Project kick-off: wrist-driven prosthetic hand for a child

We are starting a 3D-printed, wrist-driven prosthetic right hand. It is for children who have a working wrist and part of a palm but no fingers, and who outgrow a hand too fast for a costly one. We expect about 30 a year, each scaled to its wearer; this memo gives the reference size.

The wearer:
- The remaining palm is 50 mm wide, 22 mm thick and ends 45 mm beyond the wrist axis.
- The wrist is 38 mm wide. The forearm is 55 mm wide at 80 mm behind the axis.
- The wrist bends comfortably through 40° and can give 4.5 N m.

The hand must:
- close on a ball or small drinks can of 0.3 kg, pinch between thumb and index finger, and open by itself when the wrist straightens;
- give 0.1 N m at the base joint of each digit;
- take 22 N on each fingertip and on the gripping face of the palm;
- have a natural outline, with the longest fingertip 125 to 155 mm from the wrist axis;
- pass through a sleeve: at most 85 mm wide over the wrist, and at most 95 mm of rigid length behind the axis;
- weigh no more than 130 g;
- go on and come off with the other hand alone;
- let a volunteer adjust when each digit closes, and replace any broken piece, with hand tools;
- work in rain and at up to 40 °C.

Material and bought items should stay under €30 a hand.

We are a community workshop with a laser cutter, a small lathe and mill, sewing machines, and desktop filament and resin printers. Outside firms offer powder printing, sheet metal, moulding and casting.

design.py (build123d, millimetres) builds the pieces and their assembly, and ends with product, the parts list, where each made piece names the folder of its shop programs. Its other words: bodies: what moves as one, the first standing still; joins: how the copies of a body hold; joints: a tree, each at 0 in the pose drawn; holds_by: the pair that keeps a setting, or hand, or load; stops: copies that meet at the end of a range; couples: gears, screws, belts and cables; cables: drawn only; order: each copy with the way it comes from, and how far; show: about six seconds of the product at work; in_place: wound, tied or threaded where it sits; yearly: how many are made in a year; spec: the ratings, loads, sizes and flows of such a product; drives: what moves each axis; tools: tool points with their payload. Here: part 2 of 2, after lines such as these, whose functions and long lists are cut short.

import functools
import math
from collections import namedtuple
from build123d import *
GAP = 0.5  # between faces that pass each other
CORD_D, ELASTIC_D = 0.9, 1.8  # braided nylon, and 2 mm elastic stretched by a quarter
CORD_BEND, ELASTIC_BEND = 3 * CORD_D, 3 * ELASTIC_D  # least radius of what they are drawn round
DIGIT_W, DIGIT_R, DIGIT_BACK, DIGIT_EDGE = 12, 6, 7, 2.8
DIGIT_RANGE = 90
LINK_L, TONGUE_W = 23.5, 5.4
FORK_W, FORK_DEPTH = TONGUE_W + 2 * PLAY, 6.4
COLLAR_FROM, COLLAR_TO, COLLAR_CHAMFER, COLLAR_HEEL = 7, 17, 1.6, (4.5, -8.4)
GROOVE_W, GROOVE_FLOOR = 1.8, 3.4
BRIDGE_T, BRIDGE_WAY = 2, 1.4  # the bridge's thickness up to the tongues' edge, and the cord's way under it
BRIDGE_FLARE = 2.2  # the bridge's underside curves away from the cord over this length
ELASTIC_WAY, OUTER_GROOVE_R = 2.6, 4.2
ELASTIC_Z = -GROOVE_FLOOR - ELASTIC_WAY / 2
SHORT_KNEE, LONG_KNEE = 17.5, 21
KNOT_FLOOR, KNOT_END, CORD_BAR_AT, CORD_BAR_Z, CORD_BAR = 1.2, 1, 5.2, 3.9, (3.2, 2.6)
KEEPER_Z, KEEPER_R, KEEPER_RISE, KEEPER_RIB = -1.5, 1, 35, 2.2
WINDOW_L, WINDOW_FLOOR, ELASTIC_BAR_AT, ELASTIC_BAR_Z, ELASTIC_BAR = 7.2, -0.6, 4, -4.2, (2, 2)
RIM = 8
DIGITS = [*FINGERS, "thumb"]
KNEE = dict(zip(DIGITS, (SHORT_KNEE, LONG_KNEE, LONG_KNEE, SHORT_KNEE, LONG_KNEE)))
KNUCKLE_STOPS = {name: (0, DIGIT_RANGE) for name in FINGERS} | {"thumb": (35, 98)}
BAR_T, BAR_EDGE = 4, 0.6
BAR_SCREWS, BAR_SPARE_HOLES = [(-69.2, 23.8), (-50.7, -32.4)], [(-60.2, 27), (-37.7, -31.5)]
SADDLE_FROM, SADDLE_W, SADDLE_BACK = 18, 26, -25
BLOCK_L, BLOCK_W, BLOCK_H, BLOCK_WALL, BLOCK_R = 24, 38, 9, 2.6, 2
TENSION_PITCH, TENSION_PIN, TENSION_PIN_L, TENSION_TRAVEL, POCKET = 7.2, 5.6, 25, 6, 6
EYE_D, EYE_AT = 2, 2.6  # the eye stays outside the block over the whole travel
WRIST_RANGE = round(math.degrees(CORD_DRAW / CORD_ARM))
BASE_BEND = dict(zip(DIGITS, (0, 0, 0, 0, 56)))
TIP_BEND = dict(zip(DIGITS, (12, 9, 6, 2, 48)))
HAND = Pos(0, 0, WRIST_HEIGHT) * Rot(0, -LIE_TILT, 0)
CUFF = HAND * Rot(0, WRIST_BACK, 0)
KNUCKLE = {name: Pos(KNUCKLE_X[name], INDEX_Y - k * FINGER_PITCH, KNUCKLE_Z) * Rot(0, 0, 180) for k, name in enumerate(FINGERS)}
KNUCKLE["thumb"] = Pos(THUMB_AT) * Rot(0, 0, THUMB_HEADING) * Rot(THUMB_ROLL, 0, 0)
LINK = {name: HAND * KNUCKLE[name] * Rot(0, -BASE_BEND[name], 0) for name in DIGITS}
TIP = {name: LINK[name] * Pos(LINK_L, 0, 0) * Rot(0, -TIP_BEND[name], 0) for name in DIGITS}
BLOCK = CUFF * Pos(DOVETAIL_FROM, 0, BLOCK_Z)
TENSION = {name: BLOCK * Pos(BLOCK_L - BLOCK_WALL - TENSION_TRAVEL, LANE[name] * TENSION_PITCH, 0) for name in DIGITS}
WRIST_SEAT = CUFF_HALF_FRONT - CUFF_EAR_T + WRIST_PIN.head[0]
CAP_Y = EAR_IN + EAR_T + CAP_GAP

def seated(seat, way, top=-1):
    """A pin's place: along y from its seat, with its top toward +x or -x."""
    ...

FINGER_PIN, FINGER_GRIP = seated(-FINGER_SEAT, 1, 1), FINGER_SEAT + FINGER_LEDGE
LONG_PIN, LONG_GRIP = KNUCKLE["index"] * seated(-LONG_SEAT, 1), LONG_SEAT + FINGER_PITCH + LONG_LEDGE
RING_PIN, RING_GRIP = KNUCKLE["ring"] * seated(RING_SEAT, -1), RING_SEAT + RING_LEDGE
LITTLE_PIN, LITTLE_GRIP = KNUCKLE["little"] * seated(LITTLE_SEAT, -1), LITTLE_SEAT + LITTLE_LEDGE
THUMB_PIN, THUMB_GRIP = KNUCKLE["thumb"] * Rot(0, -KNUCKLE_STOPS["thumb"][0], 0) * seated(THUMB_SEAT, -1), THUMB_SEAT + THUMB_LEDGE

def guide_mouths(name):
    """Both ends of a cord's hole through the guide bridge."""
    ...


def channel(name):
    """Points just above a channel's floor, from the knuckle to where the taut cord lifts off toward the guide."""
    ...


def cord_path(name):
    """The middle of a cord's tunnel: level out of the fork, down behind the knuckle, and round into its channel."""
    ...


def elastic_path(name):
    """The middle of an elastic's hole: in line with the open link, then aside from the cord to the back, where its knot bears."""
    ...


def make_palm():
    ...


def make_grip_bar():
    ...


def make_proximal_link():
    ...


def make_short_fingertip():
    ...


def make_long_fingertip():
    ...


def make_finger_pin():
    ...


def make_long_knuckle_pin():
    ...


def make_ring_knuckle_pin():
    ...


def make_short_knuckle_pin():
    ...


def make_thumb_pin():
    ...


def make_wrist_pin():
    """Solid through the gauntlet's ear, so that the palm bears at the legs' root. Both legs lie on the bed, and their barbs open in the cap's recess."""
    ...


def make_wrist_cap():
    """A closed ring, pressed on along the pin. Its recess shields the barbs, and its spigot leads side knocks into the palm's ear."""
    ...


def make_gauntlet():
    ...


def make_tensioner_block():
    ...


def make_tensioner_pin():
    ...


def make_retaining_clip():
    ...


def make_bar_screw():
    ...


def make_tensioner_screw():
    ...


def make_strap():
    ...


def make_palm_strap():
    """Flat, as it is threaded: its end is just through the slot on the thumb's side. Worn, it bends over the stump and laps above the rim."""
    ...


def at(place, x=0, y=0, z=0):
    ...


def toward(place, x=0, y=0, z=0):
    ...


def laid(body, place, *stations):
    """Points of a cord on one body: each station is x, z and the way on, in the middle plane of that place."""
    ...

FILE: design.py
def along(path, *shares):
    """Points of a cord on a path through the palm."""
    return [["palm", at(HAND, *(path @ t)), toward(HAND, *(path % t))] for t in shares]


def along_channel(name):
    """Points of a cord from its tunnel to the guide bridge, and through it."""
    front, rear = guide_mouths(name)
    run = [*channel(name), front]
    ways = [(b, c - a) for a, b, c in zip(run, run[1:], run[2:])][1:]
    inside = Vector(CORD_BEND, 0, 0)
    ways += [(front + (run[-2] - front).normalized() * CORD_BEND, front - run[-2]), (front + inside, inside), (rear - inside, inside)]
    return [["palm", at(HAND, *point), toward(HAND, *way)] for point, way in ways]


def knot(name, back, z, bar, d, side=1):
    """A knot round one of a fingertip's bars, which the cord leaves on the palm side or the back."""
    x, long, high = KNEE[name] - back, (bar[0] + d) / 2 + 0.3, side * ((bar[1] + d) / 2 + 0.1)
    return laid(f"{name} tip", TIP[name], (x - long, z, 0, -1), (x, z - high, 1, 0), (x + long, z, 0, 1), (x, z + high, -1, 0))


def closing_cord(name):
    """Knotted round the fingertip's bar, under its keeper and the link's bridge, through the knuckle, over the palm's back, to the tensioner pin's eye."""
    run, floor = DIGIT_R - BRIDGE_T - CORD_D / 2 - 0.1, GROOVE_FLOOR + CORD_D / 2 + 0.1
    eye, nose, flank = EYE_AT - TENSION_PIN_L, -TENSION_PIN_L, (TENSION_PIN + CORD_D) / 2 + 0.2
    keeper = TIP[name] * Pos(FORK_DEPTH + KEEPER_R, 0, KEEPER_Z + KEEPER_R / math.tan(math.radians(90 - KEEPER_RISE) / 2))
    return {"d": CORD_D, "finish": "#7d7f68 plastic", "through": [
        *knot(name, CORD_BAR_AT, CORD_BAR_Z, CORD_BAR, CORD_D, -1),
        *[point for turn in (-KEEPER_RISE, 50) for point in laid(f"{name} tip", keeper * Rot(0, turn, 0), (0, -KEEPER_R - CORD_D / 2 - 0.1, -1, 0))],
        *laid(f"{name} link", LINK[name], (LINK_L, floor, -1, 0), (COLLAR_TO - BRIDGE_FLARE, run, -1, 0), (COLLAR_FROM + BRIDGE_FLARE, run, -1, 0)),
        *along(cord_path(name), 0.06, 0.22, 0.45, 0.65, 0.85),
        *along_channel(name),
        *laid("gauntlet", TENSION[name], (nose - 3, 0, 1, -0.3), (nose + GAP, -flank, 1, 0), (eye, 0, 0, 1), (nose + GAP, flank, -1, 0), (nose - 3, 0, -1, -1))]}


def return_elastic(name):
    """Knotted round the bar in the fingertip's back, behind both pins, through its own hole, to a stopper knot on the palm's back."""
    outer, inner = -OUTER_GROOVE_R - ELASTIC_D / 2, -GROOVE_FLOOR - ELASTIC_D / 2 - 0.1
    path, r = elastic_path(name), ELASTIC_D
    stopper = HAND * Location(Plane(path @ 1, z_dir=path % 1))
    return {"d": ELASTIC_D, "finish": "black rubber", "through": [
        *knot(name, ELASTIC_BAR_AT, ELASTIC_BAR_Z, ELASTIC_BAR, ELASTIC_D),
        *laid(f"{name} tip", TIP[name], (KNEE[name] - ELASTIC_BAR_AT - WINDOW_L / 2, ELASTIC_Z, -1, 0), (GAP, outer, -1, 0)),
        *laid(f"{name} link", LINK[name], (LINK_L - GAP, outer, -1, 0), (GAP, inner, -1, 0)),
        *laid("palm", HAND * KNUCKLE[name], (-GAP, inner, -1, 0)),
        *along(path, 0.15, 0.45, 0.8),
        *laid("palm", stopper, (r, r, 0, 1), (0, 2 * r, -1, 0), (-r, r, 0, -1), (0, 0, 1, 0))]}


if __name__ == "__main__":
    link, short_tip, long_tip = make_proximal_link(), make_short_fingertip(), make_long_fingertip()
    finger_pin, wrist_pin, cap = make_finger_pin(), make_wrist_pin(), make_wrist_cap()
    tensioner_pin, tensioner_screw, bar_screw = make_tensioner_pin(), make_tensioner_screw(), make_bar_screw()
    assembly = Compound(children=[
        CUFF * make_gauntlet(),  # Gauntlet-1
        HAND * make_palm(),  # Palm-1
        HAND * Pos(0, 0, RIM) * make_grip_bar(),  # Grip bar-1
        *[HAND * Pos(x, y, RIM + BAR_T) * bar_screw for x, y in BAR_SCREWS],  # Bar screw
        *[LINK[name] * link for name in DIGITS],  # Proximal link
        *[TIP[name] * short_tip for name in DIGITS if KNEE[name] == SHORT_KNEE],  # Short fingertip
        *[TIP[name] * long_tip for name in DIGITS if KNEE[name] == LONG_KNEE],  # Long fingertip
        *[TIP[name] * FINGER_PIN * finger_pin for name in DIGITS],  # Finger pin
        HAND * LONG_PIN * make_long_knuckle_pin(),  # Long knuckle pin-1
        HAND * RING_PIN * make_ring_knuckle_pin(),  # Ring knuckle pin-1
        HAND * LITTLE_PIN * make_short_knuckle_pin(),  # Short knuckle pin-1
        HAND * THUMB_PIN * make_thumb_pin(),  # Thumb pin-1
        *[CUFF * seated(side * WRIST_SEAT, side) * wrist_pin for side in (1, -1)],  # Wrist pin
        *[CUFF * Pos(0, side * CAP_Y, 0) * Rot(-side * 90, 0, 0) * cap for side in (1, -1)],  # Wrist cap
        BLOCK * make_tensioner_block(),  # Tensioner block-1
        *[TENSION[name] * tensioner_pin for name in DIGITS],  # Tensioner pin
        *[TENSION[name] * Pos(TENSION_TRAVEL + BLOCK_WALL, 0, 0) * Rot(0, 90, 0) * tensioner_screw for name in DIGITS],  # Tensioner screw
        CUFF * Pos(0, 0, SADDLE_BACK) * make_retaining_clip(),  # Retaining clip-1
        CUFF * make_strap(),  # Strap-1
        HAND * make_palm_strap(),  # Palm strap-1
    ])

RED, BLUE, GREEN, GREY = "#b0222a plastic", "#16208c plastic", "#009448 plastic", "#4d5560 plastic"
PRINTED = {"Gauntlet": GREEN, "Palm": BLUE, "Grip bar": RED, "Proximal link": RED, "Short fingertip": RED, "Long fingertip": RED,
           "Finger pin": GREY, "Long knuckle pin": GREY, "Ring knuckle pin": GREY, "Short knuckle pin": GREY, "Thumb pin": GREY, "Wrist pin": "#2c5a4c plastic", "Wrist cap": BLUE,
           "Tensioner block": GREEN, "Tensioner pin": GREY, "Retaining clip": GREEN}
NUMBER = {name: k + 1 for k, name in enumerate(DIGITS)}
TIP_COPY = dict(zip(DIGITS, ("Short fingertip-1", "Long fingertip-1", "Long fingertip-2", "Short fingertip-2", "Long fingertip-3")))
LINK_COPY = {name: f"Proximal link-{k}" for name, k in NUMBER.items()}
# The closed hand: every knuckle is on its stop, the thumb's pad presses on the index's, and three fingertips stand over the bar.
PINCH_BEND = {"index": 13, "thumb": 17.5}
CLOSED = {name: (KNUCKLE_STOPS[name][1], PINCH_BEND.get(name, DIGIT_RANGE)) for name in DIGITS}
KNUCKLE_PINS = ["Long knuckle pin-1", "Ring knuckle pin-1", "Short knuckle pin-1", "Thumb pin-1"]
POSED = {"thumb": {"holds_by": "posed"}}
GRIP_POINT = at(HAND, -52, 0, RIM + BAR_T)
GRASP, KNUCKLE_TORQUE = 22, 100  # N, N mm

product = {
    "name": "Wrist-driven printed prosthetic hand",
    "yearly": 30,
    "pieces": {
        **{name: {"folder": name.lower().replace(" ", "_"), "material": "PLA", "finish": finish} for name, finish in PRINTED.items()},
        "Bar screw": {"bought": "TAPPING 2.9x13", "finish": "brass"},
        "Tensioner screw": {"bought": "TAPPING 2.9x19"},
        "Strap": {"bought": "hook-and-loop strap 18 x 250 with eye", "material": "fabric", "finish": "black fabric", "grams": 3},
        "Palm strap": {"bought": "hook-and-loop strap 16 x 230", "material": "fabric", "finish": "black fabric", "grams": 2.5}},
    "bodies": {
        "gauntlet": ["Gauntlet-1"],
        "palm": ["Palm-1", "Grip bar-1", "Bar screw-1", "Bar screw-2", "Palm strap-1", *KNUCKLE_PINS],
        **{f"{name} link": [LINK_COPY[name]] for name in DIGITS},
        **{f"{name} tip": [TIP_COPY[name], f"Finger pin-{k}"] for name, k in NUMBER.items()}},
    "joins": [
        *[[f"Finger pin-{k}", TIP_COPY[name], "snap"] for name, k in NUMBER.items()],
        *[[pin, "Palm-1", "snap"] for pin in KNUCKLE_PINS],
        *[[f"Wrist cap-{k}", f"Wrist pin-{k}", "snap"] for k in (1, 2)],
        ["Retaining clip-1", "Gauntlet-1", "snap"],
        ["Strap-1", "Gauntlet-1", "tie"],
        ["Palm strap-1", "Palm-1", "tie"]],
    "joints": [
        # The wrist has no stop and also folds further back, with slack cords; its range is the working stroke
        {"name": "wrist", "type": "hinge", "on": "gauntlet", "moves": "palm", "at": at(HAND), "axis": [0, 1, 0], "range": [0, WRIST_RANGE], "holds_by": "hand"},
        *[{"name": f"{name} knuckle", "type": "hinge", "on": "palm", "moves": f"{name} link", "at": at(LINK[name]), "axis": toward(LINK[name], y=-1),
           "range": [stop - BASE_BEND[name] for stop in KNUCKLE_STOPS[name]], **POSED.get(name, {})} for name in DIGITS],
        *[{"name": f"{name} outer joint", "type": "hinge", "on": f"{name} link", "moves": f"{name} tip", "at": at(TIP[name]), "axis": toward(TIP[name], y=-1),
           "range": [-TIP_BEND[name], DIGIT_RANGE - TIP_BEND[name]], **POSED.get(name, {})} for name in DIGITS]],
    "stops": [
        *[{"joint": f"{name} knuckle", "at": stop - BASE_BEND[name], "between": [LINK_COPY[name], "Palm-1"]} for name in DIGITS for stop in KNUCKLE_STOPS[name]],
        *[{"joint": f"{name} outer joint", "at": -TIP_BEND[name], "between": [TIP_COPY[name], LINK_COPY[name]]} for name in DIGITS]],
    # One cord bends both joints of a digit, the knuckle first, and they share its draw as the object lets them.
    # Closing freely, three fingers take 9.9 at the knuckle and 6.9 at the outer joint; after their slack, the index takes 9.9 and 0.9, the thumb 8.1 and 1.2.
    "couples": [
        *[{"follows": f"{name} knuckle", "drive": "wrist", "ratio": (CLOSED[name][0] - BASE_BEND[name]) / WRIST_RANGE, "cable": True} for name in DIGITS],
        *[{"follows": f"{name} outer joint", "drive": "wrist", "ratio": (CLOSED[name][1] - TIP_BEND[name]) / WRIST_RANGE, "cable": True} for name in DIGITS]],
    # No supply, motor or sensor: the wearer's wrist draws five nylon cords against five elastics.
    "cables": [*map(closing_cord, DIGITS), *map(return_elastic, DIGITS)],
    # The elastics and cords are threaded, tied and tensioned after the clip is in; they have no step
    "order": [
        *[{"group": name, "steps": [
            {"put": [TIP_COPY[name]]},
            {"put": [LINK_COPY[name]], "from": toward(LINK[name], x=-1), "travel": 20},
            {"put": [f"Finger pin-{k}"], "from": toward(TIP[name], y=-1), "travel": 15}]} for name, k in NUMBER.items()],
        {"group": "hand", "steps": [
            {"put": ["Palm-1"]},
            {"put": ["@ring"], "from": toward(LINK["ring"], x=1), "travel": 25},
            {"put": ["Ring knuckle pin-1"], "from": [0, -1, 0], "travel": 35},
            {"put": ["@little"], "from": toward(LINK["little"], x=1), "travel": 80},
            {"put": ["Short knuckle pin-1"], "from": [0, -1, 0], "travel": 20},
            {"put": ["@middle"], "from": toward(LINK["middle"], x=1), "travel": 80},
            {"put": ["@index"], "from": toward(LINK["index"], x=1), "travel": 80},
            {"put": ["Long knuckle pin-1"], "from": [0, 1, 0], "travel": 35},
            {"put": ["@thumb"], "from": toward(LINK["thumb"], x=1), "travel": 25},
            {"put": ["Thumb pin-1"], "from": toward(LINK["thumb"], y=1), "travel": 20}]},
        {"group": "tensioner", "steps": [
            {"put": ["Tensioner block-1"]},
            {"put": [f"Tensioner pin-{k}" for k in NUMBER.values()], "from": toward(CUFF, x=-1), "travel": 25},
            {"put": [f"Tensioner screw-{k}" for k in NUMBER.values()], "from": toward(CUFF, x=1), "travel": 20}]},
        {"put": ["Gauntlet-1"]},
        {"put": ["@hand"], "from": toward(HAND, x=-1), "travel": 40},
        {"put": ["Wrist pin-1"], "from": [0, -1, 0], "travel": 18},
        {"put": ["Wrist cap-1"], "from": [0, 1, 0], "travel": 10},
        {"put": ["Wrist pin-2"], "from": [0, 1, 0], "travel": 18},
        {"put": ["Wrist cap-2"], "from": [0, -1, 0], "travel": 10},
        {"put": ["@tensioner"], "from": toward(CUFF, x=1), "travel": 60},
        {"put": ["Retaining clip-1"], "from": toward(CUFF, x=1), "travel": 25},
        {"put": ["Strap-1"], "in_place": "threaded"},
        {"put": ["Palm strap-1"], "from": [0, -1, 0], "travel": 80},
        {"put": ["Grip bar-1"], "from": toward(HAND, z=1), "travel": 12},
        {"put": ["Bar screw-1", "Bar screw-2"], "from": toward(HAND, z=1), "travel": 12}],
    "show": [{"move": {"wrist": 22}, "seconds": 1.2}, {"move": {"wrist": 0}, "seconds": 1.2}, {"move": {"wrist": WRIST_RANGE}, "seconds": 2}, {"move": {"wrist": 0}, "seconds": 1.6}],
    "drives": [],  # body-powered: the wearer bends the wrist
    "tools": [{"on": "Grip bar-1", "at": GRIP_POINT, "payload_kg": 0.3}],
    "spec": {
        "grams": 113,
        "loads": [{"on": "Grip bar-1", "newtons": GRASP, "way": toward(HAND, z=-1), "at": GRIP_POINT},
                  *[{"on": TIP_COPY[name], "newtons": GRASP, "way": toward(TIP[name], z=-1), "at": at(TIP[name], KNEE[name], 0, DIGIT_R)} for name in DIGITS]],
        "work": [{"drive": "wrist", "by": "hand", "out": "middle knuckle", "travel": DIGIT_RANGE, "newtons": KNUCKLE_TORQUE}]},
}
